We rent robot cells to small machine shops that load round parts into lathes. We need a pneumatic three-jaw parallel gripper for the fleet; hirers fit their own fingers, and few of them are gentle.

1. About 600 a year. This is a premium product: a long working life matters more to us than the lowest price.
2. The three jaws move together, 10 mm each, and centre a part within 0.25 mm. Hirers grip from inside and from outside.
3. Supply is 4 to 8 bar. At 6 bar each jaw pushes outward with 576 N, and the jaws open fully in 48 ms.
4. At 6 bar it carries parts of 8 kg, with fingers of up to 250 g each. If the air fails, a part held from inside must stay held.
5. At rest each jaw bears 2,500 N along the gripper's axis, and moments of 80 N m about its line of travel, 50 N m tipping it along its travel and 60 N m turning it sideways.
6. A new jaw has at most 0.06 mm of free play across its guide or out of it.
7. With jaws open it fits a 145 mm circle and is at most 110 mm long. Mass is at most 2.8 kg.
8. Our robots take three M8 screws from behind, or M6 from the front, on an 88 mm circle, with two 6 mm dowels on that circle. Fingers use two M6 screws 18 mm apart with 9 mm centring sleeves, or two M5 on the jaw's end, 13 mm apart, with 7 mm sleeves.
9. Air enters by G1/8 fittings, or through the mounting face; we will drill adapter plates to suit. Hirers add 4 mm round proximity switches.
10. It works in coolant mist and fine chips, at 5 to 60 °C. Sealing air at 0.5 bar is available.
11. Our workshop changes seals with hand tools, without a press or fixture.
12. The maker is a short-run precision machine shop. It cannot pay for moulds or dies, and its grinders run plain wheels only.

---

**What the jaws have to bear**

Two kinds of load matter. The working load is 576 N outward per jaw at 6 bar. The abuse load is a crash or a long finger: 2,500 N, or 80 N m about the line of travel. The first sizes the cylinder and drive, the second the guides. An 8 kg part weighs only 78 N, so smooth fingers with a friction of 0.15 need 523 N of grip in all just to hold it at rest.

**One piston for three jaws**

Three small radial cylinders would each need 576 / 0.6 = 960 mm², a 35 mm bore before any friction. Nothing would tie the jaws together, so they would not centre. One piston on the axis, driving one three-armed wedge, gives all three jaws the same position.

A 63 mm bore gives 3,117 mm² × 0.6 MPa = 1,870 N forward. Behind a 14 mm rod it gives 1,778 N back. A 50 mm bore gives only 1,178 N and would leave about 350 N at each jaw.

**The ramp angle**

The ramps stand 35° from the axis. Less 60 N for seals, the ideal force is 1,810 / 3 / tan 35° = 862 N per jaw. With a friction of 0.1 in ramps and guides I estimate that 574 N remain, from air alone. At 40° the ideal falls to 719 N and the same losses leave about 480 N. At 30° the piston needs 17.3 mm of stroke instead of 14.3, which lengthens the body and brings the spring closer to solid.

**Hooks that a plain wheel can grind**

The wedge must pull the jaws in as well as push them out. A T-head in a slanted T-slot does this, but a plain wheel cannot reach under its lips. Instead each arm ends in a slanted rib and each jaw in a slanted lip, and each lies in the other's groove. The grooves open to opposite sides, so every working face can be ground after hardening.

Rib and lip overlap by 6 mm on the jaw's centre line. The rib is 4.98 mm thick in a 5.00 mm groove. When closed at 8 bar, the pulling faces carry about 870 N on some 30 mm², or 29 MPa, which asks for hard steel. Wedge and jaws are 16MnCr5, milled, case hardened and ground. The arm is only 3.7 mm thick behind its groove, and the R0.5 root there is the most stressed spot of the drive.

**Guides that survive a crash**

Ball rails run freely, but a blow dents their tracks. Plain T-feet spread the load, so hardened feet slide directly in hard-anodised slots of the housing.

The wall beside each slot is 15.5 mm thick, but the body's round cuts its outer corner, so that the last 6 mm average 13 mm. I reckon with 13 mm throughout. An open jaw has about 28 mm of guide.

- 80 N m puts 80,000 / 21 = 3,800 N under one lip. At a lever of 9.6 mm this bends the wall with 46 MPa; with 10 MPa of direct tension that makes just under 60 MPa.
- 60 N m presses about 3,200 N sideways on half the guide's length. At a lever of 6 mm this bends the wall with some 50 MPa on average, and up to twice that at the end.
- 50 N m presses about 2,700 N up against both lips at one end, which gives some 80 MPa there.
- 2,500 N at the finger pad gives about 40 MPa at the outer end.

With all four at once the worst end of a wall sees 40 + 60 + 80 + 100 = 280 MPa. Walls of 7.2 mm would save 0.08 kg, but would see 710 MPa.

7075-T6 yields above 400 MPa, so it is the housing's material. In the jaw, the pad is weakest where the sleeve seats cut it: 80,000 N mm / 1,002 mm³ = 80 MPa.

For the play, slots are held to 25 by 12 ± 0.015 mm after anodising and feet to 24.97 by 11.97 ± 0.005 mm. That gives 0.01 to 0.05 mm. With slots at ± 0.03 mm, some jaws would bind and others exceed 0.06 mm.

**Keeping the part when the air fails**

Trapped air leaks away; a spring does not. A compression spring behind the piston pushes toward open: 4.5 mm wire, 49 mm outside, three working coils, 15.8 N/mm. It is preloaded by 66 − 42.5 = 23.5 mm, giving 371 N open and 597 N closed.

After friction, 295 to 510 N of grip remain in all. Smooth fingers then hold 4.5 to 7.8 kg. Holding 8 kg with the jaws open would take about 610 N at the piston, and such a spring reaches some 980 N when closed. Air at 4 bar gives only 1,185 N to close against it, so I keep the weaker spring.

Trapped air helps it out for a time. Each gripper is delivered with a piloted check valve and a hand vent for the opening line, with the pilot taken from the closing line. Neither is in the model yet. They go in the hose close to the gripper, as on the port they would stand outside the 145 mm circle.

**Air, seals and switches**

The housing is the cylinder. Two G1/8 ports sit on a flat opposite the first jaw, with 4 mm passages. Opening moves 44.5 cm³ in 48 ms, a mean of 74 m/s in the passage. Two M5 entries in the mounting face meet the same passages, and a third M5 port feeds sealing air to the wedge space. All three come plugged.

Eight disc magnets in the piston's crown work the switches, which lie in a groove under each jaw. The ring of magnets saves locating the piston's angle. Seals are nitrile O-rings. The rod runs in a PTFE-lined bush and the piston on a split guide ring, 19 mm apart at the open end. One jaw's 576 N sideways, levered over that span, puts about 13 MPa on the bush.

**Bar and sheet for 600 a year**

With no dies allowed, housing, piston and rear cover are turned and milled from aluminium bar. The housing is hard anodised; piston and cover, in 6061-T6, are anodised. A steel housing of this shape would alone weigh over 4 kg. The centre cover is laser cut from 1.2 mm stainless sheet.

**Assembly without a spring clamp**

Plugs, bush and rod seal go in first, then the jaws. These stand 5.5 mm beyond open while the wedge enters from the front; as it sinks, it draws them in. The piston follows from the rear with its sealing washer and M8 screw, then the spring and rear cover.

The M5 × 30 cover screws run 26.5 mm in their threads, 3 mm more than the spring's preload. They start without load and let the spring right down again. The centre cover closes the front. For a seal change the hand vent is opened first; then the order is reversed, with hex keys and a Torx driver.

**Check against the brief**

- **Stroke:** met, 10 mm. Centring within 0.25 mm is to be tested.
- **Outward force:** air alone gives an estimated 574 N, 2 N short; the spring lifts it to about 690 N or more. To be tested.
- **Opening in 48 ms:** to be tested, with 250 g fingers and the check valve on.
- **Supply of 4 to 8 bar:** met at 4 bar, where 1,185 N of air closes the jaws against 597 N of spring and 60 N for the seals. At 8 bar the life of the wedge's R0.5 roots is to be tested.
- **8 kg at 6 bar:** met at rest. From inside, friction holds over three times the weight. From outside the spring works against the air and leaves about 356 N per jaw when closed, twice the weight; fast moves need toothed or form-fitting fingers.
- **Air failure:** missed with smooth fingers once the trapped air has leaked away, as the spring alone holds 4.5 to 7.8 kg; stepped fingers hold the full load. This stays open: the buyer is yet to say whether hirers can be bound to stepped fingers above 4.5 kg; if not, the spring must give 610 N with the jaws open. With the jaws open, (610 − 371) / 3,117 = 0.08 MPa makes up what the spring lacks, and the check valve traps 0.4 MPa or more. Before release a test must show how long this keeps an 8 kg part on smooth fingers. The valve may slow the opening, and its trapped air presses on the rear cover until it is vented, which must come first at a seal change. Venting opens the jaws, so an outside grip needs a piloted check valve in the cell.
- **Static loads:** met by the workings above, for each load alone and for all at once, with about 280 MPa against 400. The 60 N m load the walls most; they and all the loads at once are to be tested before release.
- **Play:** met at 20 °C, 0.05 mm at most. At 60 °C the aluminium slot outgrows the steel foot by 0.012 mm, and 0.062 mm across the guide misses the 0.06 mm; the slot's width must be held to ± 0.012 mm. Along the stroke it is about 0.045 mm at the middle fit.
- **Size and mass:** met: a 130 mm circle, 95.5 mm long, 2.55 kg.
- **Mounting, fingers and ports:** met, with three M8 threads that M6 screws pass and two 6 mm dowel holes on 88 mm, M6 at 18 mm with 9 mm seats, M5 at 13 mm with 7 mm seats, and G1/8 ports. Switching is to be tested; I expect about 5 mT at the grooves.
- **Mist, chips and 60 °C:** to be tested. The jaws have no wipers and rely on sealing air, and a worn slot costs a housing.
- **Working life:** not shown. The spring's fatigue between 371 and 597 N and the wear of the slots must be worked out, for a number of cycles to be agreed with the buyer.
- **Seal change by hand:** met. The rod bush is a press fit and needs more.
- **Maker's limits:** met, with no dies and plain wheels only. 600 a year suits bar work.
- **Price:** not costed.

design.py (build123d, millimetres) builds the pieces and their assembly, and ends with product, the parts list, where each made piece names the folder of its shop programs. Its other words: bodies: what moves as one, the first standing still; joins: how the copies of a body hold; joints: a tree, each at 0 in the pose drawn; flexible: thin and springy; stops: copies that meet at the end of a range; loops: pins that close a linkage; springs: their two ends; order: each copy with the way it comes from, and how far; show: about six seconds of the product at work; stands: false if it is held, hung or bolted down; mounted: what a wall, door or bench holds; along: threaded on before the wire is fixed; part_of: the larger machine; yearly: how many are made in a year; spec: the ratings, loads, sizes and flows of such a product; aside: pushed off its place meanwhile; drives: what moves each axis; tools: tool points with their payload; tolerances: datums, sizes and fits that matter, by piece.

FILE: design.py
"""Pneumatic three-jaw centring gripper, size 63: wedge drive, T-slot guides, and a spring that keeps the opening force."""

from collections import namedtuple
from math import cos, radians, sin, tan

from build123d import *


# Heights (_Z) count from the mounting face and radii (_R) from the axis, with the jaws open.
JAW_ANGLES = (0, 120, 240)
BETWEEN_ANGLES = tuple(a + 60 for a in JAW_ANGLES)
ROLL = -10
JAW_STROKE, OPENING_SECONDS = 10, 0.048
RAMP_ANGLE = 35  # from the axis; with a friction of 0.1 and 60 N for the seals, 6 bar alone give a jaw 574 N opening and 545 N closing
SLOPE = tan(radians(RAMP_ANGLE))
PISTON_STROKE = JAW_STROKE / SLOPE
PLAY = 0.05  # off the rod, before it is plated, and the guide ring
FOOT_PLAY, HOOK_PLAY = 0.03, 0.02  # off the jaws' feet and the wedge's ribs, all ground: together 0.045 along the stroke
CHAMFER = 0.5
BREAK = 0.3
SEAL_LEAD = 1.5  # length of the CHAMFER-deep cones that a seal passes

# A tapped hole: major diameter, pitch, tap drill, length of thread, length of drilling
Tapped = namedtuple("Tapped", "d pitch drill thread depth")
# A hook's slanted groove: where its outer wall meets the top, its upper and lower end, and its width square to the ramp
Groove = namedtuple("Groove", "x top bottom width")

# Housing, outside
BODY_D, BODY_H = 114, 94
FLAT_R = 53
FRONT_Z, FRONT_STEP = 57, 0.2  # the front part is a little slimmer than the rest, on the round and on the flats
FRONT_D, FRONT_FLAT_R = BODY_D - 2 * FRONT_STEP, FLAT_R - FRONT_STEP
RECESS_R, RECESS_RADIUS, RECESS_Z, RECESS_FILLET = 36, 24, 76, 1  # they leave walls of 15.5 beside the slots
RECESS_CHAMFER = 0.7  # on the recesses' rims; it runs on up the corners of the arms
ARMS_D = FRONT_D - 2 * RECESS_CHAMFER
GROOVE_D, GROOVE_R, GROOVE_MOUTH = 4.3, 50.4, 3  # C-slot for 4 mm round proximity switches

# Mounting face: ISO 4762 M6 screws from the front, or M8 screws from the rear
MOUNT_R = 44
MOUNT_BORE_D, MOUNT_BORE_DEPTH = 10.5, 6.5
MOUNT = Tapped(8, 1.25, 6.8, 16, RECESS_Z)
DOWEL_D, DOWEL_DEPTH, DOWEL_ANGLES = 6, 8, (150, 330)  # H7 for ISO 8734 pins
DOWEL_DRILL, DOWEL_DRILL_DEPTH = 5.8, 9

# Jaw guides, at their sizes after anodising, and wedge space
SLOT_Z, SLOT_W, SLOT_H, SLOT_NECK = 74, 25, 12, 14.3
SLOT_BAND, FOOT_BAND = 0.015, 0.005  # plus or minus, each guide face from its opposite, in slot and foot: 0.01 to 0.05 of play
WELL_D, WELL_Z = 24, 68
POCKET_R = 24  # the necks run on down as pockets for the wedge's arms

# Cylinder
BORE_D, BORE_Z = 63, 54
SEAT_D, SEAT_Z = 64, 20.5  # for the rear cover; wider than the bore, so that the piston seal goes in clear of the air hole
ROD_D, ROD_HOLE = 14, 14.3  # the rod runs in its bush, clear of the housing
BUSH_D, BUSH_L, BUSH_PRESS, BUSH_DEPTH = 16, 8, 0.04, 8.3  # wrapped plain bush in an H7 seat
BUSH_TOP_Z = BORE_Z + BUSH_DEPTH
ROD_SEAL_CORD, ROD_SEAL_Z, ROD_GROOVE_D, ROD_GROOVE_W = 2.5, 65, 18.2, 3.2

# Air ways, from a fourth flat opposite the first jaw
PORT_ANGLE = BETWEEN_ANGLES[1]
PORT = Tapped(9.728, 0.907, 8.8, 7.5, 10)  # G1/8 to ISO 228
PORT_OFFSET, OPEN_Z, CLOSE_Z = 12.5, 18, 50
PORTS = ((-PORT_OFFSET, OPEN_Z), (PORT_OFFSET, CLOSE_Z))
PASSAGE_D, PASSAGE_DEPTH = 4, 26
PLUG = Tapped(5, 0.8, 4.2, 7, 9)  # M5 air port
PLUG_L, PLUG_SUNK = 5, 0.5
ENTRY_R, ENTRY_DEPTHS = 38.5, tuple(z - PASSAGE_D / 4 for _, z in PORTS)  # rear entries, for air through an adapter plate
PURGE_Z, PURGE_DEPTH = 70.5, 41  # sealing air

# Jaw
JAW_TIP_R, JAW_H, JAW_NECK = 63.5, 21.5, 14
JAW_L = 51
JAW_R = JAW_TIP_R - JAW_L
JAW_LOW, PAD_L = 19.5, 33.5  # the low part passes under the centre cover
FOOT_W, FOOT_H, FOOT_CHAMFER = SLOT_W - FOOT_PLAY, SLOT_H - FOOT_PLAY, 0.8
RELIEF_W, RELIEF_DEPTH = 1, 0.4  # run-out for the wheel that grinds the foot
FINGER_EDGE, FINGER_PITCH = 10, 18
FINGER_X = (JAW_L - FINGER_EDGE - FINGER_PITCH, JAW_L - FINGER_EDGE)
FINGER = Tapped(6, 1, 5, 11, 13)  # depths
FINGER_SEAT = (9, 2.1)  # H7 for ZBH-9 centring sleeves
END_PITCH, END_H = 13, 5
END = Tapped(5, 0.8, 4.2, 9, 11)  # depths
END_SEAT = (7, 1.6)  # H7 for ZBH-7 centring sleeves
GREASE_X, GREASE_L, GREASE_W, GREASE_DEPTH = (28, 34), 20, 3, 0.6  # pockets in the sole

# Wedge hooks: a slanted rib on each arm and a slanted lip on each jaw lie in one another's grooves.
# The grooves open to opposite sides, so that a plain wheel grinds every working face; rib and lip overlap on the jaw's centre line.
RAMP_R, RAMP_Z = 19.5, SLOT_Z + JAW_LOW  # where the pushing face comes out of the jaw's top
HOOK_T, LIP_T, LIP_ROOM = 5, 4.5, 1  # square to the ramp
RIB_T = HOOK_T - HOOK_PLAY
HOOK_W, HOOK_ROOM, ARM_BACK = 6, 0.2, 6.9  # across the ramp; the arm's back counts from the centre line
HOOK_FLOOR = HOOK_W / 2 + HOOK_ROOM
HOOK_ROOT = 0.5  # radius in the grooves
WEDGE_D, WEDGE_H, WEDGE_FILLET = 47, 10.5, 12  # the rim tapers the lower end of each rib to a lead-in
HOOK_ON = 5.5  # the jaws stand this much beyond open, give or take 1.5, to receive the wedge
ROD_PILOT = 3
ROD_Z = BORE_Z - ROD_PILOT
WEDGE_L = RAMP_Z - ROD_Z
ROD_L = WEDGE_L - WEDGE_H
ROD_RELIEF_D, ROD_RELIEF_W, ROD_FILLET = 13.5, 1.6, 1
ROD = Tapped(8, 1.25, 6.8, 17, 20)

# Piston
PISTON_D, PISTON_H = 62.6, 19
PISTON_Z = BORE_Z - PISTON_H
BOSS_D, BOSS_H = 28, 1  # the stop for open
PISTON_POCKET, PISTON_HOLE = 11, 8.5
PISTON_SEAL_CORD, PISTON_SEAL_AT, PISTON_GROOVE_D, PISTON_GROOVE_W = 3, 10, 57.9, 3.8
GUIDE_ID, GUIDE_W, GUIDE_AT, GUIDE_GROOVE_W, GUIDE_SLIT = 60, 4, 4, 4.2, 2
CROWN_D, CROWN_AT = 60, 14  # the closing air passes round the crown
# Discs in pockets of the crown, all north up: about 5 mT at the switch grooves, however the piston is turned
MAGNETS, MAGNET_D, MAGNET_H, MAGNET_R, GLUE_GAP = 8, 12, 4, 22.5, 0.2
MAGNET_ANGLES = tuple(360 * k / MAGNETS for k in range(MAGNETS))
MAGNET_POCKET_D, MAGNET_DEPTH = MAGNET_D + GLUE_GAP, MAGNET_H + GLUE_GAP
MAGNET_Z = BORE_Z - BOSS_H - MAGNET_DEPTH
WASHER_D, WASHER_ID, WASHER_T = 14, 8.7, 1
PISTON_SCREW_L = 20

# Rear cover, sunk into the mounting face
FLANGE_D, FLANGE_Z, FLANGE_ROOM, REAR_Z = 70, 9, 0.2, 0.2
EAR_R, EAR_W, EAR_FILLET = 40, 13, 6
FLANGE_T = FLANGE_Z - REAR_Z
SPIGOT_D, SPIGOT_L, RIM_D = SEAT_D - 0.15, 7, 58  # the rim is the stop for closed
REAR_H = PISTON_Z - PISTON_STROKE - REAR_Z
REAR_FLOOR = 3.3
REAR_SEAL_CORD, REAR_GROOVE_D, REAR_GROOVE_W = 2, 60.8, 2.7
REAR_SEAL_AT = FLANGE_T + SPIGOT_L / 2
NOTCH_W, NOTCH_DEPTH = 8, 3  # let the air under the piston
# The screws run 26.5 in their threads, 3 more than the spring's preload: they draw the cover home, and let the spring right down
REAR = Tapped(5, 0.8, 4.2, 28, 31)
REAR_SCREW_L, EAR_HOLE, EAR_BORE_D, EAR_BORE_DEPTH = 30, 5.5, 9, 5.3

# Spring: 15.8 N/mm, 371 N with the jaws open and 597 N with them closed, when it is 5.7 short of solid (EN 13906-1 asks 5.0)
SPRING_D, SPRING_WIRE, SPRING_COILS, SPRING_FREE = 49, 4.5, 3, 66
SPRING_STOCK = 0.2  # ground off each closed end
SPRING_POCKET_D = SPRING_D + 2  # room for the coils, which widen as they close
SPRING_Z = REAR_Z + REAR_FLOOR
SPRING_L = PISTON_Z + PISTON_POCKET - SPRING_Z

# Centre cover
COVER_T, COVER_LONG_R, COVER_SHORT_R, COVER_FILLET = 1.2, 19, 23, 4
COVER_SCREW_R, COVER_HEAD_D, COVER_SINK_D = 19, 5.5, 6.1
COVER_HOLE, COVER_HEAD_H, COVER_SCREW_L = 4.5, 1.65, 8
COVER = Tapped(3, 0.5, 2.5, 8, 9.5)
COVER_SCREW_Z = BODY_H + COVER_T + COVER_HEAD_H - (COVER_SINK_D - COVER.d) / 2

UP = (Align.CENTER, Align.CENTER, Align.MIN)
DOWN = (Align.CENTER, Align.CENTER, Align.MAX)


def around(radius, angles, z=0):
    """Places on a circle about the axis, each with its x pointing outward."""
    return [Rot(0, 0, a) * Pos(radius, 0, z) for a in angles]


def half_section(*points):
    """Outline of a turned piece, from (diameter, height) corners."""
    with BuildSketch(Plane.XZ) as section:
        with BuildLine():
            Polyline([(d / 2, z) for d, z in points], close=True)
        make_face()
    return section.sketch


def groove(surface_d, root_d, middle, width):
    """Corners of a turned groove, in rising order."""
    low, high = middle - width / 2, middle + width / 2
    return [(surface_d, low), (root_d, low), (root_d, high), (surface_d, high)]


def hole(d, depth, lead_in=0):
    Cylinder(d / 2, depth, align=DOWN, mode=Mode.SUBTRACT)
    if lead_in:
        Cone(d / 2, d / 2 + lead_in, lead_in, align=DOWN, mode=Mode.SUBTRACT)


def tapped_hole(size, lead_in=0):
    hole(size.drill, size.depth)
    hole(size.d, size.thread, lead_in)


def ramp_plane(x, z):
    """The pushing face of the hook: x runs down the ramp, z points out of the wedge into the jaw."""
    a = radians(RAMP_ANGLE)
    return Plane(origin=(x, 0, z), x_dir=(sin(a), 0, -cos(a)), z_dir=(cos(a), 0, sin(a)))


def across(ramp):
    """The plane of the hook's section: x across the ramp, y out of the wedge."""
    return Plane(origin=ramp.origin, x_dir=ramp.y_dir, z_dir=ramp.x_dir)


def hook_walls(x, top, bottom, width, stock=0):
    """Outer and inner wall of a hook's groove, as (x, z) from top to bottom; the acute edge of each is cut back to a land."""
    wide, spare = (v / cos(radians(RAMP_ANGLE)) for v in (width, stock))
    low, back, land = x + (top - bottom) * SLOPE, BREAK * SLOPE, BREAK + spare / SLOPE
    outer = [(x + back, top), (x + back, top - land), (low - spare, bottom)]
    inner = [(x - wide + spare, top), (low - wide - back, bottom + land), (low - wide - back, bottom)]
    return outer, inner


def hook_groove(size, side):
    """The room of a hook's groove, with round roots, open toward +y (side 1) or -y (side -1)."""
    outer, inner = hook_walls(*size)
    with BuildPart() as room:
        with BuildSketch(Plane.XZ.offset(side * HOOK_FLOOR)):
            Polygon(*inner, *reversed(outer), align=None)
        extrude(amount=FOOT_W, dir=(0, side, 0))
        floor = room.faces().sort_by(Axis((0, 0, 0), (0, side, 0)))[0]
        fillet(floor.edges().filter_by(Axis.X, reverse=True), HOOK_ROOT)
    return room.part


JAW_GROOVE = Groove(RAMP_R - JAW_R, JAW_LOW, 0, HOOK_T)
WEDGE_GROOVE = Groove(RAMP_R - RIB_T / cos(radians(RAMP_ANGLE)), WEDGE_L, ROD_L, LIP_T + LIP_ROOM)
# Where the wings of the jaw's foot begin: at the ramp on the open side, at the nose on the other
WING_X = {side: JAW_GROOVE.x + (JAW_LOW - FOOT_H) * SLOPE - back / cos(radians(RAMP_ANGLE)) for side, back in ((-1, 0), (1, HOOK_T + LIP_T))}
JAW_RAMP = ramp_plane(RAMP_R - JAW_R, RAMP_Z - SLOT_Z)
WEDGE_RAMP = ramp_plane(RAMP_R, RAMP_Z - ROD_Z)
OUTWARD, SIDEWAYS, REARWARD = Rot(0, 90, 0), Rot(-90, 0, 0), Rot(180, 0, 0)
PORT_PLACES = [Rot(0, 0, PORT_ANGLE) * Pos(FLAT_R, y, z) * OUTWARD for y, z in PORTS]
ENTRY_PLACES = [Rot(0, 0, PORT_ANGLE) * Pos(ENTRY_R, y, 0) * REARWARD for y, _ in PORTS]
PURGE_PLACE = Rot(0, 0, PORT_ANGLE) * Pos(FRONT_FLAT_R, -PORT_OFFSET, PURGE_Z) * OUTWARD


def flange_outline(room=0):
    """The three-eared pocket for the rear cover or, less some room, the cover's flange."""
    with BuildSketch() as outline:
        Circle(FLANGE_D / 2 - room)
        with Locations(around(EAR_R / 2, JAW_ANGLES)):
            SlotCenterToCenter(EAR_R, EAR_W - 2 * room)
        roots = [v for v in outline.vertices() if Vector(v).length < FLANGE_D / 2 + 1]
        fillet(roots, EAR_FILLET + room)
    return outline.sketch


def star_outline(length):
    """The wedge's three arms, seen along the axis."""
    with BuildSketch() as outline:
        with PolarLocations(0, len(JAW_ANGLES)), Locations((-HOOK_W / 2, -ARM_BACK)):
            Rectangle(length, ARM_BACK + HOOK_W / 2, align=(Align.MIN, Align.MIN))
        fillet([v for v in outline.vertices() if Vector(v).length < WELL_D / 2], WEDGE_FILLET)
    return outline.sketch


def cover_outline():
    with BuildSketch() as outline:
        RegularPolygon(COVER_LONG_R, 3, major_radius=False, rotation=BETWEEN_ANGLES[0])
        RegularPolygon(COVER_SHORT_R, 3, major_radius=False, mode=Mode.INTERSECT)
        fillet(outline.vertices(), COVER_FILLET)
    return outline.sketch


def make_housing():
    with BuildPart() as recess:
        Cylinder(RECESS_RADIUS, BODY_H, align=UP)
        fillet(recess.edges().sort_by(Axis.Z)[0], RECESS_FILLET)

    with BuildPart() as housing:
        # Turned body with cylinder bore, dividing wall and wedge well
        revolve(half_section(
            (FLANGE_D, 0), (FLANGE_D, FLANGE_Z), (SEAT_D + 2 * CHAMFER, FLANGE_Z), (SEAT_D, FLANGE_Z + SEAL_LEAD),
            (SEAT_D, SEAT_Z), (BORE_D, SEAT_Z + SEAL_LEAD), (BORE_D, BORE_Z), (BUSH_D + 2 * CHAMFER, BORE_Z), (BUSH_D, BORE_Z + CHAMFER),
            (BUSH_D, BUSH_TOP_Z), (ROD_HOLE, BUSH_TOP_Z), *groove(ROD_HOLE, ROD_GROOVE_D, ROD_SEAL_Z, ROD_GROOVE_W),
            (ROD_HOLE, WELL_Z - BREAK), (ROD_HOLE + 2 * BREAK, WELL_Z), (WELL_D, WELL_Z), (WELL_D, BODY_H),
            (ARMS_D, BODY_H), (ARMS_D, RECESS_Z), (FRONT_D, RECESS_Z - RECESS_CHAMFER), (FRONT_D, FRONT_Z + FRONT_STEP),
            (BODY_D, FRONT_Z), (BODY_D, 0)), Axis.Z)

        # Three stepped flats, and three recesses that leave the arms
        step = [(FRONT_FLAT_R, FRONT_Z), (FLAT_R, FRONT_Z), (FLAT_R, 0), (BODY_D, 0)]
        with BuildSketch(*[Plane.XZ.rotated((0, 0, a)) for a in JAW_ANGLES]):
            Polygon(*step, (BODY_D, BODY_H), (FRONT_FLAT_R, BODY_H), align=None)
        extrude(amount=BODY_D / 2, both=True, mode=Mode.SUBTRACT)
        with Locations(around(RECESS_R + RECESS_RADIUS, BETWEEN_ANGLES, RECESS_Z)):
            add(recess.part, mode=Mode.SUBTRACT)

        # The port flat, chamfered where it meets the recess
        with BuildSketch(Plane.XZ.rotated((0, 0, PORT_ANGLE))):
            Polygon(*step, (BODY_D, RECESS_Z), (FRONT_FLAT_R - CHAMFER, RECESS_Z), (FRONT_FLAT_R, RECESS_Z - CHAMFER), align=None)
        extrude(amount=BODY_D / 2, both=True, mode=Mode.SUBTRACT)

        # T-slots, and pockets for the wedge's arms below them
        with BuildSketch(*[Plane.YZ.rotated((0, 0, a)) for a in JAW_ANGLES]):
            with Locations((0, SLOT_Z)):
                Rectangle(SLOT_W, SLOT_H, align=(Align.CENTER, Align.MIN))
                Rectangle(SLOT_NECK, JAW_H, align=(Align.CENTER, Align.MIN))
        extrude(amount=BODY_D / 2, mode=Mode.SUBTRACT)
        with BuildSketch(Plane.XY.offset(WELL_Z)):
            with Locations(around(POCKET_R / 2, JAW_ANGLES)):
                SlotCenterToCenter(POCKET_R, SLOT_NECK)
        extrude(amount=SLOT_Z - WELL_Z, mode=Mode.SUBTRACT)

        # Pocket for the rear cover; all edges of both end faces are chamfered
        extrude(flange_outline(), FLANGE_Z, mode=Mode.SUBTRACT)
        chamfer(housing.edges().group_by(Axis.Z)[-1], CHAMFER)
        chamfer(housing.edges().group_by(Axis.Z)[0], CHAMFER)

        # Switch grooves
        with BuildSketch():
            with Locations(around(GROOVE_R, JAW_ANGLES)):
                Circle(GROOVE_D / 2)
                Rectangle(GROOVE_D, GROOVE_MOUTH, align=(Align.MIN, Align.CENTER))
            with Locations(around(FLAT_R, JAW_ANGLES)):
                RegularPolygon(GROOVE_MOUTH / 2 + BREAK, 4)
        extrude(amount=SLOT_Z, mode=Mode.SUBTRACT)

        # Holes from the front
        with Locations(around(MOUNT_R, BETWEEN_ANGLES, RECESS_Z)):
            hole(MOUNT_BORE_D, MOUNT_BORE_DEPTH)
        with Locations(around(COVER_SCREW_R, BETWEEN_ANGLES, BODY_H)):
            tapped_hole(COVER, CHAMFER)

        # Holes from the rear
        with Locations([p * REARWARD for p in around(MOUNT_R, BETWEEN_ANGLES)]):
            tapped_hole(MOUNT, BREAK)
        with Locations([p * REARWARD for p in around(MOUNT_R, DOWEL_ANGLES)]):
            hole(DOWEL_DRILL, DOWEL_DRILL_DEPTH)
            hole(DOWEL_D, DOWEL_DEPTH, CHAMFER)
        with Locations([p * REARWARD for p in around(EAR_R, JAW_ANGLES, FLANGE_Z)]):
            tapped_hole(REAR, BREAK)

        # Air ways
        with Locations(PORT_PLACES):
            tapped_hole(PORT, BREAK)
            hole(PASSAGE_D, PASSAGE_DEPTH)
        for place, depth in zip(ENTRY_PLACES, ENTRY_DEPTHS):
            with Locations(place):
                tapped_hole(PLUG._replace(depth=depth), BREAK)
        with Locations(PURGE_PLACE):
            tapped_hole(PLUG._replace(depth=PURGE_DEPTH), BREAK)
    return housing.part


def make_jaw():
    hook = hook_groove(JAW_GROOVE, -1)
    with BuildPart() as jaw:
        # T-section
        with BuildSketch(Plane.YZ) as section:
            Rectangle(FOOT_W, FOOT_H, align=(Align.CENTER, Align.MIN))
            chamfer(section.vertices(), FOOT_CHAMFER)
            Rectangle(JAW_NECK - 2 * RELIEF_DEPTH, JAW_LOW, align=(Align.CENTER, Align.MIN))
            with Locations((0, JAW_LOW)):
                Rectangle(JAW_NECK, JAW_LOW - FOOT_H - RELIEF_W, align=(Align.CENTER, Align.MAX))
        extrude(amount=JAW_L)

        # Finger pad, and the threads and sleeve seats on top and at the end
        with BuildSketch(Plane.XY.offset(JAW_LOW)):
            with Locations((JAW_L - PAD_L / 2, 0)):
                Rectangle(PAD_L, JAW_NECK)
        extrude(amount=JAW_H - JAW_LOW)
        chamfer(jaw.edges().group_by(Axis.Z)[-1], BREAK)
        with Locations([(x, 0, JAW_H) for x in FINGER_X]):
            tapped_hole(FINGER)
            hole(*FINGER_SEAT, BREAK)
        with Locations([Pos(JAW_L, side * END_PITCH / 2, END_H) * OUTWARD for side in (-1, 1)]):
            tapped_hole(END)
            hole(*END_SEAT, BREAK)

        # The hook's groove; then the slanted nose, the end of the lip, and their chamfers
        add(hook, mode=Mode.SUBTRACT)
        with BuildSketch(across(JAW_RAMP)):
            with Locations((0, -HOOK_T - LIP_T)):
                Rectangle(2 * FOOT_W, JAW_H, align=(Align.CENTER, Align.MAX))
            with Locations((-HOOK_W / 2, -HOOK_T / 2)):
                Rectangle(FOOT_W, JAW_H, align=(Align.MAX, Align.MAX))
            with Locations((-HOOK_W / 2, -HOOK_T)):
                RegularPolygon(BREAK, 4)
            with Locations((-FOOT_W / 2, 0), (FOOT_W / 2, -HOOK_T - LIP_T)):
                RegularPolygon(CHAMFER, 4)
        extrude(amount=JAW_L, both=True, mode=Mode.SUBTRACT)

        # Lead-ins on top of the foot's wings
        for side, x in WING_X.items():
            with BuildSketch(Plane.XZ.offset(-side * JAW_NECK / 2)):
                with Locations((x, FOOT_H)):
                    RegularPolygon(CHAMFER, 4)
            extrude(amount=FOOT_W, dir=(0, side, 0), mode=Mode.SUBTRACT)

        # Grease pockets
        with BuildSketch():
            with Locations([(x, 0) for x in GREASE_X]):
                SlotOverall(GREASE_L, GREASE_W, rotation=90)
        extrude(amount=GREASE_DEPTH, mode=Mode.SUBTRACT)
    return jaw.part


def make_wedge():
    rod, hook = ROD_D - PLAY, hook_groove(WEDGE_GROOVE, 1)
    with BuildPart() as wedge:
        # Rod and head, with a round grinding relief between them
        revolve(half_section(
            (0, 0), (rod - 2 * CHAMFER, 0), (rod, SEAL_LEAD), (rod, ROD_L - ROD_RELIEF_W),
            (ROD_RELIEF_D, ROD_L - ROD_RELIEF_W + CHAMFER), (ROD_RELIEF_D, ROD_L),
            (WEDGE_D, ROD_L), (WEDGE_D, WEDGE_L), (0, WEDGE_L)), Axis.Z)
        fillet(wedge.edges().filter_by(GeomType.CIRCLE).group_by(Axis.Z)[-2].sort_by(SortBy.RADIUS)[0], ROD_FILLET)
        extrude(star_outline(WEDGE_D), WEDGE_L, mode=Mode.INTERSECT)

        # Each arm gets its groove and its ramp, which leave a rib with two chamfered edges
        with PolarLocations(0, len(JAW_ANGLES)):
            add(hook, mode=Mode.SUBTRACT)
        with BuildSketch(*[Rot(0, 0, a) * across(WEDGE_RAMP).location for a in JAW_ANGLES]):
            Rectangle(SLOT_W, WEDGE_H, align=(Align.CENTER, Align.MIN))
            with Locations((HOOK_W / 2, 0), (HOOK_W / 2, -RIB_T)):
                RegularPolygon(BREAK, 4)
        extrude(amount=2 * WEDGE_H, mode=Mode.SUBTRACT, both=True)

        with Locations(REARWARD):
            tapped_hole(ROD, BREAK)
    return wedge.part


def make_piston():
    crown = PISTON_H - BOSS_H
    with BuildPart() as piston:
        revolve(half_section(
            (SPRING_POCKET_D + 2 * CHAMFER, 0), (PISTON_D - 2 * CHAMFER, 0), (PISTON_D, CHAMFER),
            *groove(PISTON_D, GUIDE_ID, GUIDE_AT, GUIDE_GROOVE_W),
            *groove(PISTON_D, PISTON_GROOVE_D, PISTON_SEAL_AT, PISTON_GROOVE_W),
            (PISTON_D, CROWN_AT - CHAMFER), (PISTON_D - 2 * CHAMFER, CROWN_AT),
            (CROWN_D, CROWN_AT), (CROWN_D, crown - CHAMFER), (CROWN_D - 2 * CHAMFER, crown),
            (BOSS_D + 2 * BOSS_H, crown), (BOSS_D, PISTON_H),
            (ROD_D + 2 * CHAMFER, PISTON_H), (ROD_D, PISTON_H - CHAMFER), (ROD_D, PISTON_H - ROD_PILOT),
            (PISTON_HOLE, PISTON_H - ROD_PILOT), (PISTON_HOLE, PISTON_POCKET),
            (SPRING_POCKET_D, PISTON_POCKET), (SPRING_POCKET_D, CHAMFER)), Axis.Z)
        with Locations(around(MAGNET_R, MAGNET_ANGLES, crown)):
            hole(MAGNET_POCKET_D, MAGNET_DEPTH, BREAK)
    return piston.part


def make_rear_cover():
    spigot, shoulder = SPIGOT_D, FLANGE_T + SPIGOT_L
    with BuildPart() as cover:
        extrude(flange_outline(FLANGE_ROOM), FLANGE_T)
        chamfer(cover.edges().group_by(Axis.Z)[0], BREAK)
        revolve(half_section(
            (0, FLANGE_T), (spigot, FLANGE_T), *groove(spigot, REAR_GROOVE_D, REAR_SEAL_AT, REAR_GROOVE_W),
            (spigot, shoulder - CHAMFER), (spigot - 2 * CHAMFER, shoulder),
            (RIM_D, shoulder), (RIM_D, REAR_H - CHAMFER), (RIM_D - 2 * CHAMFER, REAR_H), (0, REAR_H)), Axis.Z)
        with Locations((0, 0, REAR_H)):
            hole(SPRING_POCKET_D, REAR_H - REAR_FLOOR, CHAMFER)
        with Locations(around(RIM_D / 2, BETWEEN_ANGLES, REAR_H)):
            Box(RIM_D / 2, NOTCH_W, NOTCH_DEPTH, align=DOWN, mode=Mode.SUBTRACT)
        with Locations([p * REARWARD for p in around(EAR_R, JAW_ANGLES)]):
            hole(EAR_HOLE, FLANGE_T)
            hole(EAR_BORE_D, EAR_BORE_DEPTH)
    return cover.part


def make_centre_cover():
    with BuildPart() as cover:
        extrude(cover_outline(), COVER_T)
        with Locations(around(COVER_SCREW_R, BETWEEN_ANGLES, COVER_T)):
            hole(COVER_HOLE, COVER_T, (COVER_SINK_D - COVER_HOLE) / 2)
    return cover.part


def make_ring(outside, inside, height, slit=0, start=0):
    with BuildPart() as ring:
        with BuildSketch(Plane.XY.offset(start)):
            Circle(outside / 2)
            Circle(inside / 2, mode=Mode.SUBTRACT)
            if slit:
                Rectangle(outside, slit, align=(Align.MIN, Align.CENTER), mode=Mode.SUBTRACT)
        extrude(amount=height)
    return ring.part


def make_spring():
    # The room that the coils take; both ends are closed and ground
    return make_ring(SPRING_D, SPRING_D - 2 * SPRING_WIRE, SPRING_L, start=SPRING_STOCK)


def make_magnet(edge=0.2):
    with BuildPart() as magnet:
        Cylinder(MAGNET_D / 2, MAGNET_H, align=UP)
        chamfer(magnet.edges().filter_by(GeomType.CIRCLE), edge)
    return magnet.part


def make_o_ring(bore, cord):
    # At its free size; fitted, the moving seals are squeezed 15% and the rear seal 20%
    with BuildPart() as ring:
        Torus((bore + cord) / 2, cord / 2)
    return ring.part


def make_cap_screw(d, length, head, key):
    """ISO 4762"""
    with BuildPart() as screw:
        Cylinder(head / 2, d, align=UP)
        Cylinder(d / 2, length, align=DOWN)
        rims = screw.edges().filter_by(GeomType.CIRCLE).sort_by(Axis.Z)
        chamfer([rims[0], rims[-1]], CHAMFER)
        with BuildSketch(Plane.XY.offset(d)):
            RegularPolygon(key / 2, 6, major_radius=False)
        extrude(amount=-d / 2, mode=Mode.SUBTRACT)
    return screw.part


def make_cover_screw(socket=2.8, socket_depth=0.8):
    """ISO 14581, with a T10 socket"""
    with BuildPart() as screw:
        revolve(half_section(
            (0, 0), (COVER_HEAD_D, 0), (COVER_HEAD_D, (COVER_HEAD_D - COVER.d) / 2 - COVER_HEAD_H), (COVER.d, -COVER_HEAD_H),
            (COVER.d, BREAK - COVER_SCREW_L), (COVER.d - 2 * BREAK, -COVER_SCREW_L), (0, -COVER_SCREW_L)), Axis.Z)
        with BuildSketch():
            Circle(socket / 2)
            with PolarLocations(socket / 2, 6):
                Circle(socket / 7, mode=Mode.SUBTRACT)
        extrude(amount=-socket_depth, mode=Mode.SUBTRACT)
    return screw.part


def make_plug(key=2.5, key_depth=2):
    """ISO 4026"""
    with BuildPart() as plug:
        Cylinder(PLUG.d / 2, PLUG_L, align=DOWN)
        chamfer(plug.edges().sort_by(Axis.Z)[0], CHAMFER)
        with BuildSketch():
            RegularPolygon(key / 2, 6, major_radius=False)
        extrude(amount=-key_depth, mode=Mode.SUBTRACT)
    return plug.part


POSE = Pos(0, BODY_H / 2, BODY_D / 2) * Rot(90, 0, 0) * Rot(0, 0, ROLL)


def on_axis(z):
    return POSE * Pos(0, 0, z)


def point(place):
    """A place on the gripper, as a point of the product."""
    return list((POSE * place).position)


def way(place):
    """The direction of a place's z in the product."""
    return list((POSE * place).z_axis.direction)


def guide_faces(width, height, places):
    """A place on the common sole and shoulder planes of T-guides, and on both flanks of each."""
    planes = [places[0] * Pos(JAW_L / 2, (width + SLOT_NECK) / 4, z) for z in (0, height)]
    flanks = [place * Pos(JAW_L / 2, side * width / 2, height / 2) for place in places for side in (-1, 1)]
    return planes + flanks


if __name__ == "__main__":
    jaw, plug, cover_screw, magnet = make_jaw(), make_plug(), make_cover_screw(), make_magnet()
    rear_screw = make_cap_screw(REAR.d, REAR_SCREW_L, head=8.5, key=4)
    piston_screw = make_cap_screw(ROD.d, PISTON_SCREW_L, head=13, key=6)
    washer_z = PISTON_Z + PISTON_POCKET - WASHER_T
    assembly = Compound(children=[
        POSE * make_housing(),  # Housing-1
        *[POSE * p * jaw for p in around(JAW_R, JAW_ANGLES, SLOT_Z + FOOT_PLAY / 2)],  # Jaw
        on_axis(ROD_Z) * make_wedge(),  # Wedge-1
        on_axis(BUSH_TOP_Z - BUSH_L) * make_ring(BUSH_D + BUSH_PRESS, ROD_D, BUSH_L),  # Rod bush-1
        on_axis(ROD_SEAL_Z) * make_o_ring(ROD_D, ROD_SEAL_CORD),  # Rod seal-1
        on_axis(PISTON_Z) * make_piston(),  # Piston-1
        on_axis(PISTON_Z + PISTON_SEAL_AT) * make_o_ring(BORE_D - 2 * PISTON_SEAL_CORD, PISTON_SEAL_CORD),  # Piston seal-1
        on_axis(PISTON_Z + GUIDE_AT - GUIDE_W / 2) * make_ring(BORE_D - PLAY, GUIDE_ID, GUIDE_W, GUIDE_SLIT),  # Guide ring-1
        *[POSE * p * magnet for p in around(MAGNET_R, MAGNET_ANGLES, MAGNET_Z)],  # Magnet
        on_axis(washer_z) * make_ring(WASHER_D, WASHER_ID, WASHER_T),  # Sealing washer-1
        on_axis(washer_z) * REARWARD * piston_screw,  # Piston screw-1
        on_axis(SPRING_Z - SPRING_STOCK) * make_spring(),  # Spring-1
        on_axis(REAR_Z) * make_rear_cover(),  # Rear cover-1
        on_axis(REAR_Z + REAR_SEAL_AT) * make_o_ring(SEAT_D - 2 * REAR_SEAL_CORD, REAR_SEAL_CORD),  # Rear seal-1
        *[POSE * p * REARWARD * rear_screw for p in around(EAR_R, JAW_ANGLES, REAR_Z + EAR_BORE_DEPTH)],  # Rear screw
        on_axis(BODY_H) * make_centre_cover(),  # Centre cover-1
        *[POSE * p * cover_screw for p in around(COVER_SCREW_R, BETWEEN_ANGLES, COVER_SCREW_Z)],  # Cover screw
        *[POSE * p * Pos(0, 0, -PLUG_SUNK) * plug for p in (*ENTRY_PLACES, PURGE_PLACE)],  # Port plug
    ])

FRONT, BACK = way(Pos()), way(REARWARD)
JAW_WAYS = {n: way(Rot(0, 0, a) * OUTWARD) for n, a in enumerate(JAW_ANGLES, 1)}
JAW_TURNS = {n: Rot(0, 0, a) for n, a in enumerate(JAW_ANGLES, 1)}
PAD = Pos(JAW_TIP_R - FINGER_EDGE - FINGER_PITCH / 2, 0, SLOT_Z + JAW_H)
LEVER = 100
HOOK = ramp_plane(RAMP_R, RAMP_Z).location * Pos(HOOK_T, 0, -HOOK_T / 2)
ROOMS = (Pos(0, 0, OPEN_Z), Pos((BORE_D + CROWN_D) / 4, 0, BORE_Z - BOSS_H))
MAGNET_COPIES = [f"Magnet-{n + 1}" for n in range(MAGNETS)]
SLOT_FACES = guide_faces(SLOT_W, SLOT_H, around(JAW_R, JAW_ANGLES, SLOT_Z))
FOOT_FACES = guide_faces(FOOT_W, FOOT_H, [Pos()])

product = {
    "name": "Pneumatic three-jaw gripper, size 63",
    "yearly": 600,
    "pieces": {
        "Housing": {"folder": "housing", "material": "aluminium 7075-T6", "finish": "#a4a9b1 anodised aluminium"},
        "Jaw": {"folder": "jaw", "material": "case-hardening steel 16MnCr5", "finish": "blackened steel"},
        "Wedge": {"folder": "wedge", "material": "case-hardening steel 16MnCr5", "finish": "steel"},
        "Piston": {"folder": "piston", "material": "aluminium 6061-T6", "finish": "anodised aluminium"},
        "Rear cover": {"folder": "rear_cover", "material": "aluminium 6061-T6", "finish": "anodised aluminium"},
        "Centre cover": {"folder": "centre_cover", "material": "stainless steel 304", "finish": "#9a9794 stainless steel"},
        "Spring": {"folder": "spring", "material": "spring steel", "finish": "steel"},
        "Rod seal": {"bought": f"ORING {ROD_D}x{ROD_SEAL_CORD}", "material": "rubber NBR"},
        "Piston seal": {"bought": f"ORING {BORE_D - 2 * PISTON_SEAL_CORD}x{PISTON_SEAL_CORD}", "material": "rubber NBR"},
        "Rear seal": {"bought": f"ORING {SEAT_D - 2 * REAR_SEAL_CORD}x{REAR_SEAL_CORD}", "material": "rubber NBR"},
        "Guide ring": {"bought": f"split piston guide ring {BORE_D} x {GUIDE_ID} x {GUIDE_W}", "material": "PTFE", "finish": "brown plastic", "grams": 2.5, "flexible": True},
        "Rod bush": {"bought": f"wrapped plain bush {ROD_D} x {BUSH_D} x {BUSH_L}, steel backed, PTFE lined", "material": "steel", "finish": "tin", "grams": 2.8},
        "Magnet": {"bought": f"MAGNET {MAGNET_D}x{MAGNET_H}", "material": "neodymium", "finish": "nickel", "grams": 3.4},
        "Sealing washer": {"bought": f"bonded sealing washer {WASHER_ID} x {WASHER_D} x {WASHER_T}, NBR lip", "material": "steel", "finish": "zinc steel", "grams": 0.7},
        "Piston screw": {"bought": f"ISO4762 M{ROD.d}x{PISTON_SCREW_L}"},  # 12 N m: about 9 kN, which the piston bears under the rod
        "Rear screw": {"bought": f"socket cap screw M{REAR.d} x {REAR_SCREW_L}, fully threaded, class 8.8", "material": "steel", "finish": "blackened steel", "grams": 5.5,  # 4 N m
                       "threads": [{"male": True, "d": REAR.d, "pitch": REAR.pitch, "from": [0, 0, -2 * REAR.pitch], "to": [0, 0, -REAR_SCREW_L]}]},
        "Cover screw": {"bought": f"countersunk Torx screw ISO 14581 M{COVER.d} x {COVER_SCREW_L}", "material": "steel", "finish": "zinc steel", "grams": 0.5,
                        "threads": [{"male": True, "d": COVER.d, "pitch": COVER.pitch, "from": [0, 0, -COVER_HEAD_H], "to": [0, 0, -COVER_SCREW_L]}]},
        "Port plug": {"bought": f"ISO4026 M{PLUG.d}x{PLUG_L}"},
    },
    "bodies": {
        "housing": ["Housing-1"],
        "piston": ["Piston-1", "Wedge-1", "Piston seal-1", "Guide ring-1", *MAGNET_COPIES, "Sealing washer-1", "Piston screw-1"],
        **{f"jaw {n}": [f"Jaw-{n}"] for n in JAW_WAYS},
    },
    "joins": [
        ["Rod bush-1", "Housing-1", "press"],
        *[[copy, "Piston-1", "glue"] for copy in MAGNET_COPIES],
        ["Piston screw-1", "Wedge-1", "glue"],
        *[[f"{piece}-{n}", "Housing-1", "glue"] for piece in ("Rear screw", "Cover screw", "Port plug") for n in (1, 2, 3)],
    ],
    "joints": [
        {"name": "piston", "type": "slide", "on": "housing", "moves": "piston", "at": point(Pos(0, 0, ROD_SEAL_Z)), "axis": FRONT, "range": [-PISTON_STROKE, 0]},
        *[{"name": f"jaw {n}", "type": "slide", "on": "housing", "moves": f"jaw {n}", "at": point(turn * Pos(JAW_R + JAW_L / 2, 0, SLOT_Z + SLOT_H / 2)),
           "axis": JAW_WAYS[n], "range": [-JAW_STROKE, 0]} for n, turn in JAW_TURNS.items()],
    ],
    "stops": [
        {"joint": "piston", "at": 0, "between": ["Piston-1", "Housing-1"]},
        {"joint": "piston", "at": -PISTON_STROKE, "between": ["Piston-1", "Rear cover-1"]},
    ],
    "loops": [{"type": "slot", "between": [f"jaw {n}", "piston"], "at": point(turn * HOOK), "axis": way(turn * SIDEWAYS),
               "along": way(turn * HOOK * OUTWARD)} for n, turn in JAW_TURNS.items()],
    "springs": [{"copy": "Spring-1", "from": ["housing", point(Pos(0, 0, SPRING_Z))], "to": ["piston", point(Pos(0, 0, SPRING_Z + SPRING_L))]}],
    # Air at 4 to 8 bar is the only supply: the control valve, its stop circuit and the switches are the host's.
    # A piloted check valve and a hand vent for the opening line come with the gripper.
    # The figures are for opening, at 6 and at 8 bar; closing has 1778 N at 6 bar less the spring, and takes 246 ms
    "drives": [{"joint": "piston", "by": ["Housing-1", "Piston-1"], "rated": 1870, "peak": 2490, "speed": round(PISTON_STROKE / OPENING_SECONDS)}],
    # Without air the spring keeps 295 to 510 N in all on an inside grip: smooth fingers (friction 0.15) then hold 4.5 to 7.8 kg at rest, stepped ones the full load.
    "tools": [{"on": f"Jaw-{n}", "at": point(turn * PAD), "payload_kg": 2.9} for n, turn in JAW_TURNS.items()],
    "tolerances": {
        "Housing": {"general": "ISO 2768-mK", "features": [{"at": list(p.position), "place": SLOT_BAND} for p in SLOT_FACES]},
        "Jaw": {"general": "ISO 2768-mK", "features": [{"at": list(p.position), "place": FOOT_BAND} for p in FOOT_FACES]},
    },
    "order": [
        {"put": ["Housing-1"]},
        {"put": ["Port plug-1", "Port plug-2"], "from": BACK, "travel": 15},
        {"put": ["Port plug-3"], "from": way(PURGE_PLACE), "travel": 15},
        {"put": ["Rod bush-1"], "from": BACK, "travel": 70},
        {"put": ["Rod seal-1"], "from": FRONT, "travel": 45},  # it is folded to pass the rod hole
        *[{"put": [f"Jaw-{n}"], "from": out, "travel": 50} for n, out in JAW_WAYS.items()],
        # The rod enters its bush, the ribs pass the jaws' top edges and land on the lips, and the sinking wedge draws all three jaws in
        {"put": ["Wedge-1"], "from": FRONT, "travel": 55, "aside": {f"Jaw-{n}": [HOOK_ON * v for v in out] for n, out in JAW_WAYS.items()}},
        {"group": "piston module", "steps": [
            {"put": ["Piston-1"]},
            {"put": MAGNET_COPIES, "from": FRONT, "travel": 15},
            {"put": ["Piston seal-1"], "from": FRONT, "travel": 20},
            {"put": ["Guide ring-1"], "from": BACK, "travel": 15}]},
        {"put": ["@piston module"], "from": BACK, "travel": 65},
        {"put": ["Sealing washer-1"], "from": BACK, "travel": 55},
        {"put": ["Piston screw-1"], "from": BACK, "travel": 75},
        {"put": ["Spring-1"], "from": BACK, "travel": 55},
        {"group": "rear cover", "steps": [{"put": ["Rear cover-1"]}, {"put": ["Rear seal-1"], "from": FRONT, "travel": 20}]},
        {"put": ["@rear cover"], "from": BACK, "travel": 40},  # it rests on the free spring, which centres it
        {"put": ["Rear screw-1", "Rear screw-2", "Rear screw-3"], "from": BACK, "travel": 45},  # started without load, then tightened in turn
        {"put": ["Centre cover-1"], "from": FRONT, "travel": 15},
        {"put": ["Cover screw-1", "Cover screw-2", "Cover screw-3"], "from": FRONT, "travel": 15},
    ],
    "show": [
        {"move": {"piston": -PISTON_STROKE}, "seconds": 2},
        {"move": {"piston": 0}, "seconds": 1.5},
        {"move": {"piston": -PISTON_STROKE}, "seconds": 1.5},
        {"move": {"piston": 0}, "seconds": 1},
    ],
    "stands": False,
    "mounted": ["Housing-1"],
    "part_of": "handling robot",
    "spec": {
        "grams": 2547,
        "mates": [["Housing-1", "G1/8"], ["Housing-1", f"PCD {2 * MOUNT_R}"], ["Housing-1", "M8"], ["Jaw-1", "M6"], ["Jaw-1", "M5"]],
        "work": [{"drive": "piston", "by": "fluid", "out": f"jaw {n}", "travel": JAW_STROKE, "newtons": 576, "rated": 1870} for n in JAW_WAYS],
        "loads": [
            {"in": "Housing-1", "bar": 8},
            {"on": "Jaw-1", "newtons": 2500, "way": FRONT, "at": point(PAD)},
            # The jaws' rated moments of 80, 50 and 60 N m, as forces on a finger
            {"on": "Jaw-2", "newtons": 80000 / LEVER, "way": way(JAW_TURNS[2] * SIDEWAYS), "at": point(JAW_TURNS[2] * PAD * Pos(0, 0, LEVER))},
            {"on": "Jaw-3", "newtons": 50000 / LEVER, "way": JAW_WAYS[3], "at": point(JAW_TURNS[3] * PAD * Pos(0, 0, LEVER))},
            {"on": "Jaw-1", "newtons": 60000 / LEVER, "way": way(SIDEWAYS), "at": point(PAD * Pos(LEVER, 0, 0))},
        ],
        # Each way ends in the closed room on its side of the piston, and the air leaves as it came
        "flows": [{"of": "air", "bar": 8, "in": point(port * Pos(0, 0, -2)), "out": point(room)} for port, room in zip(PORT_PLACES, ROOMS)],
    },
}
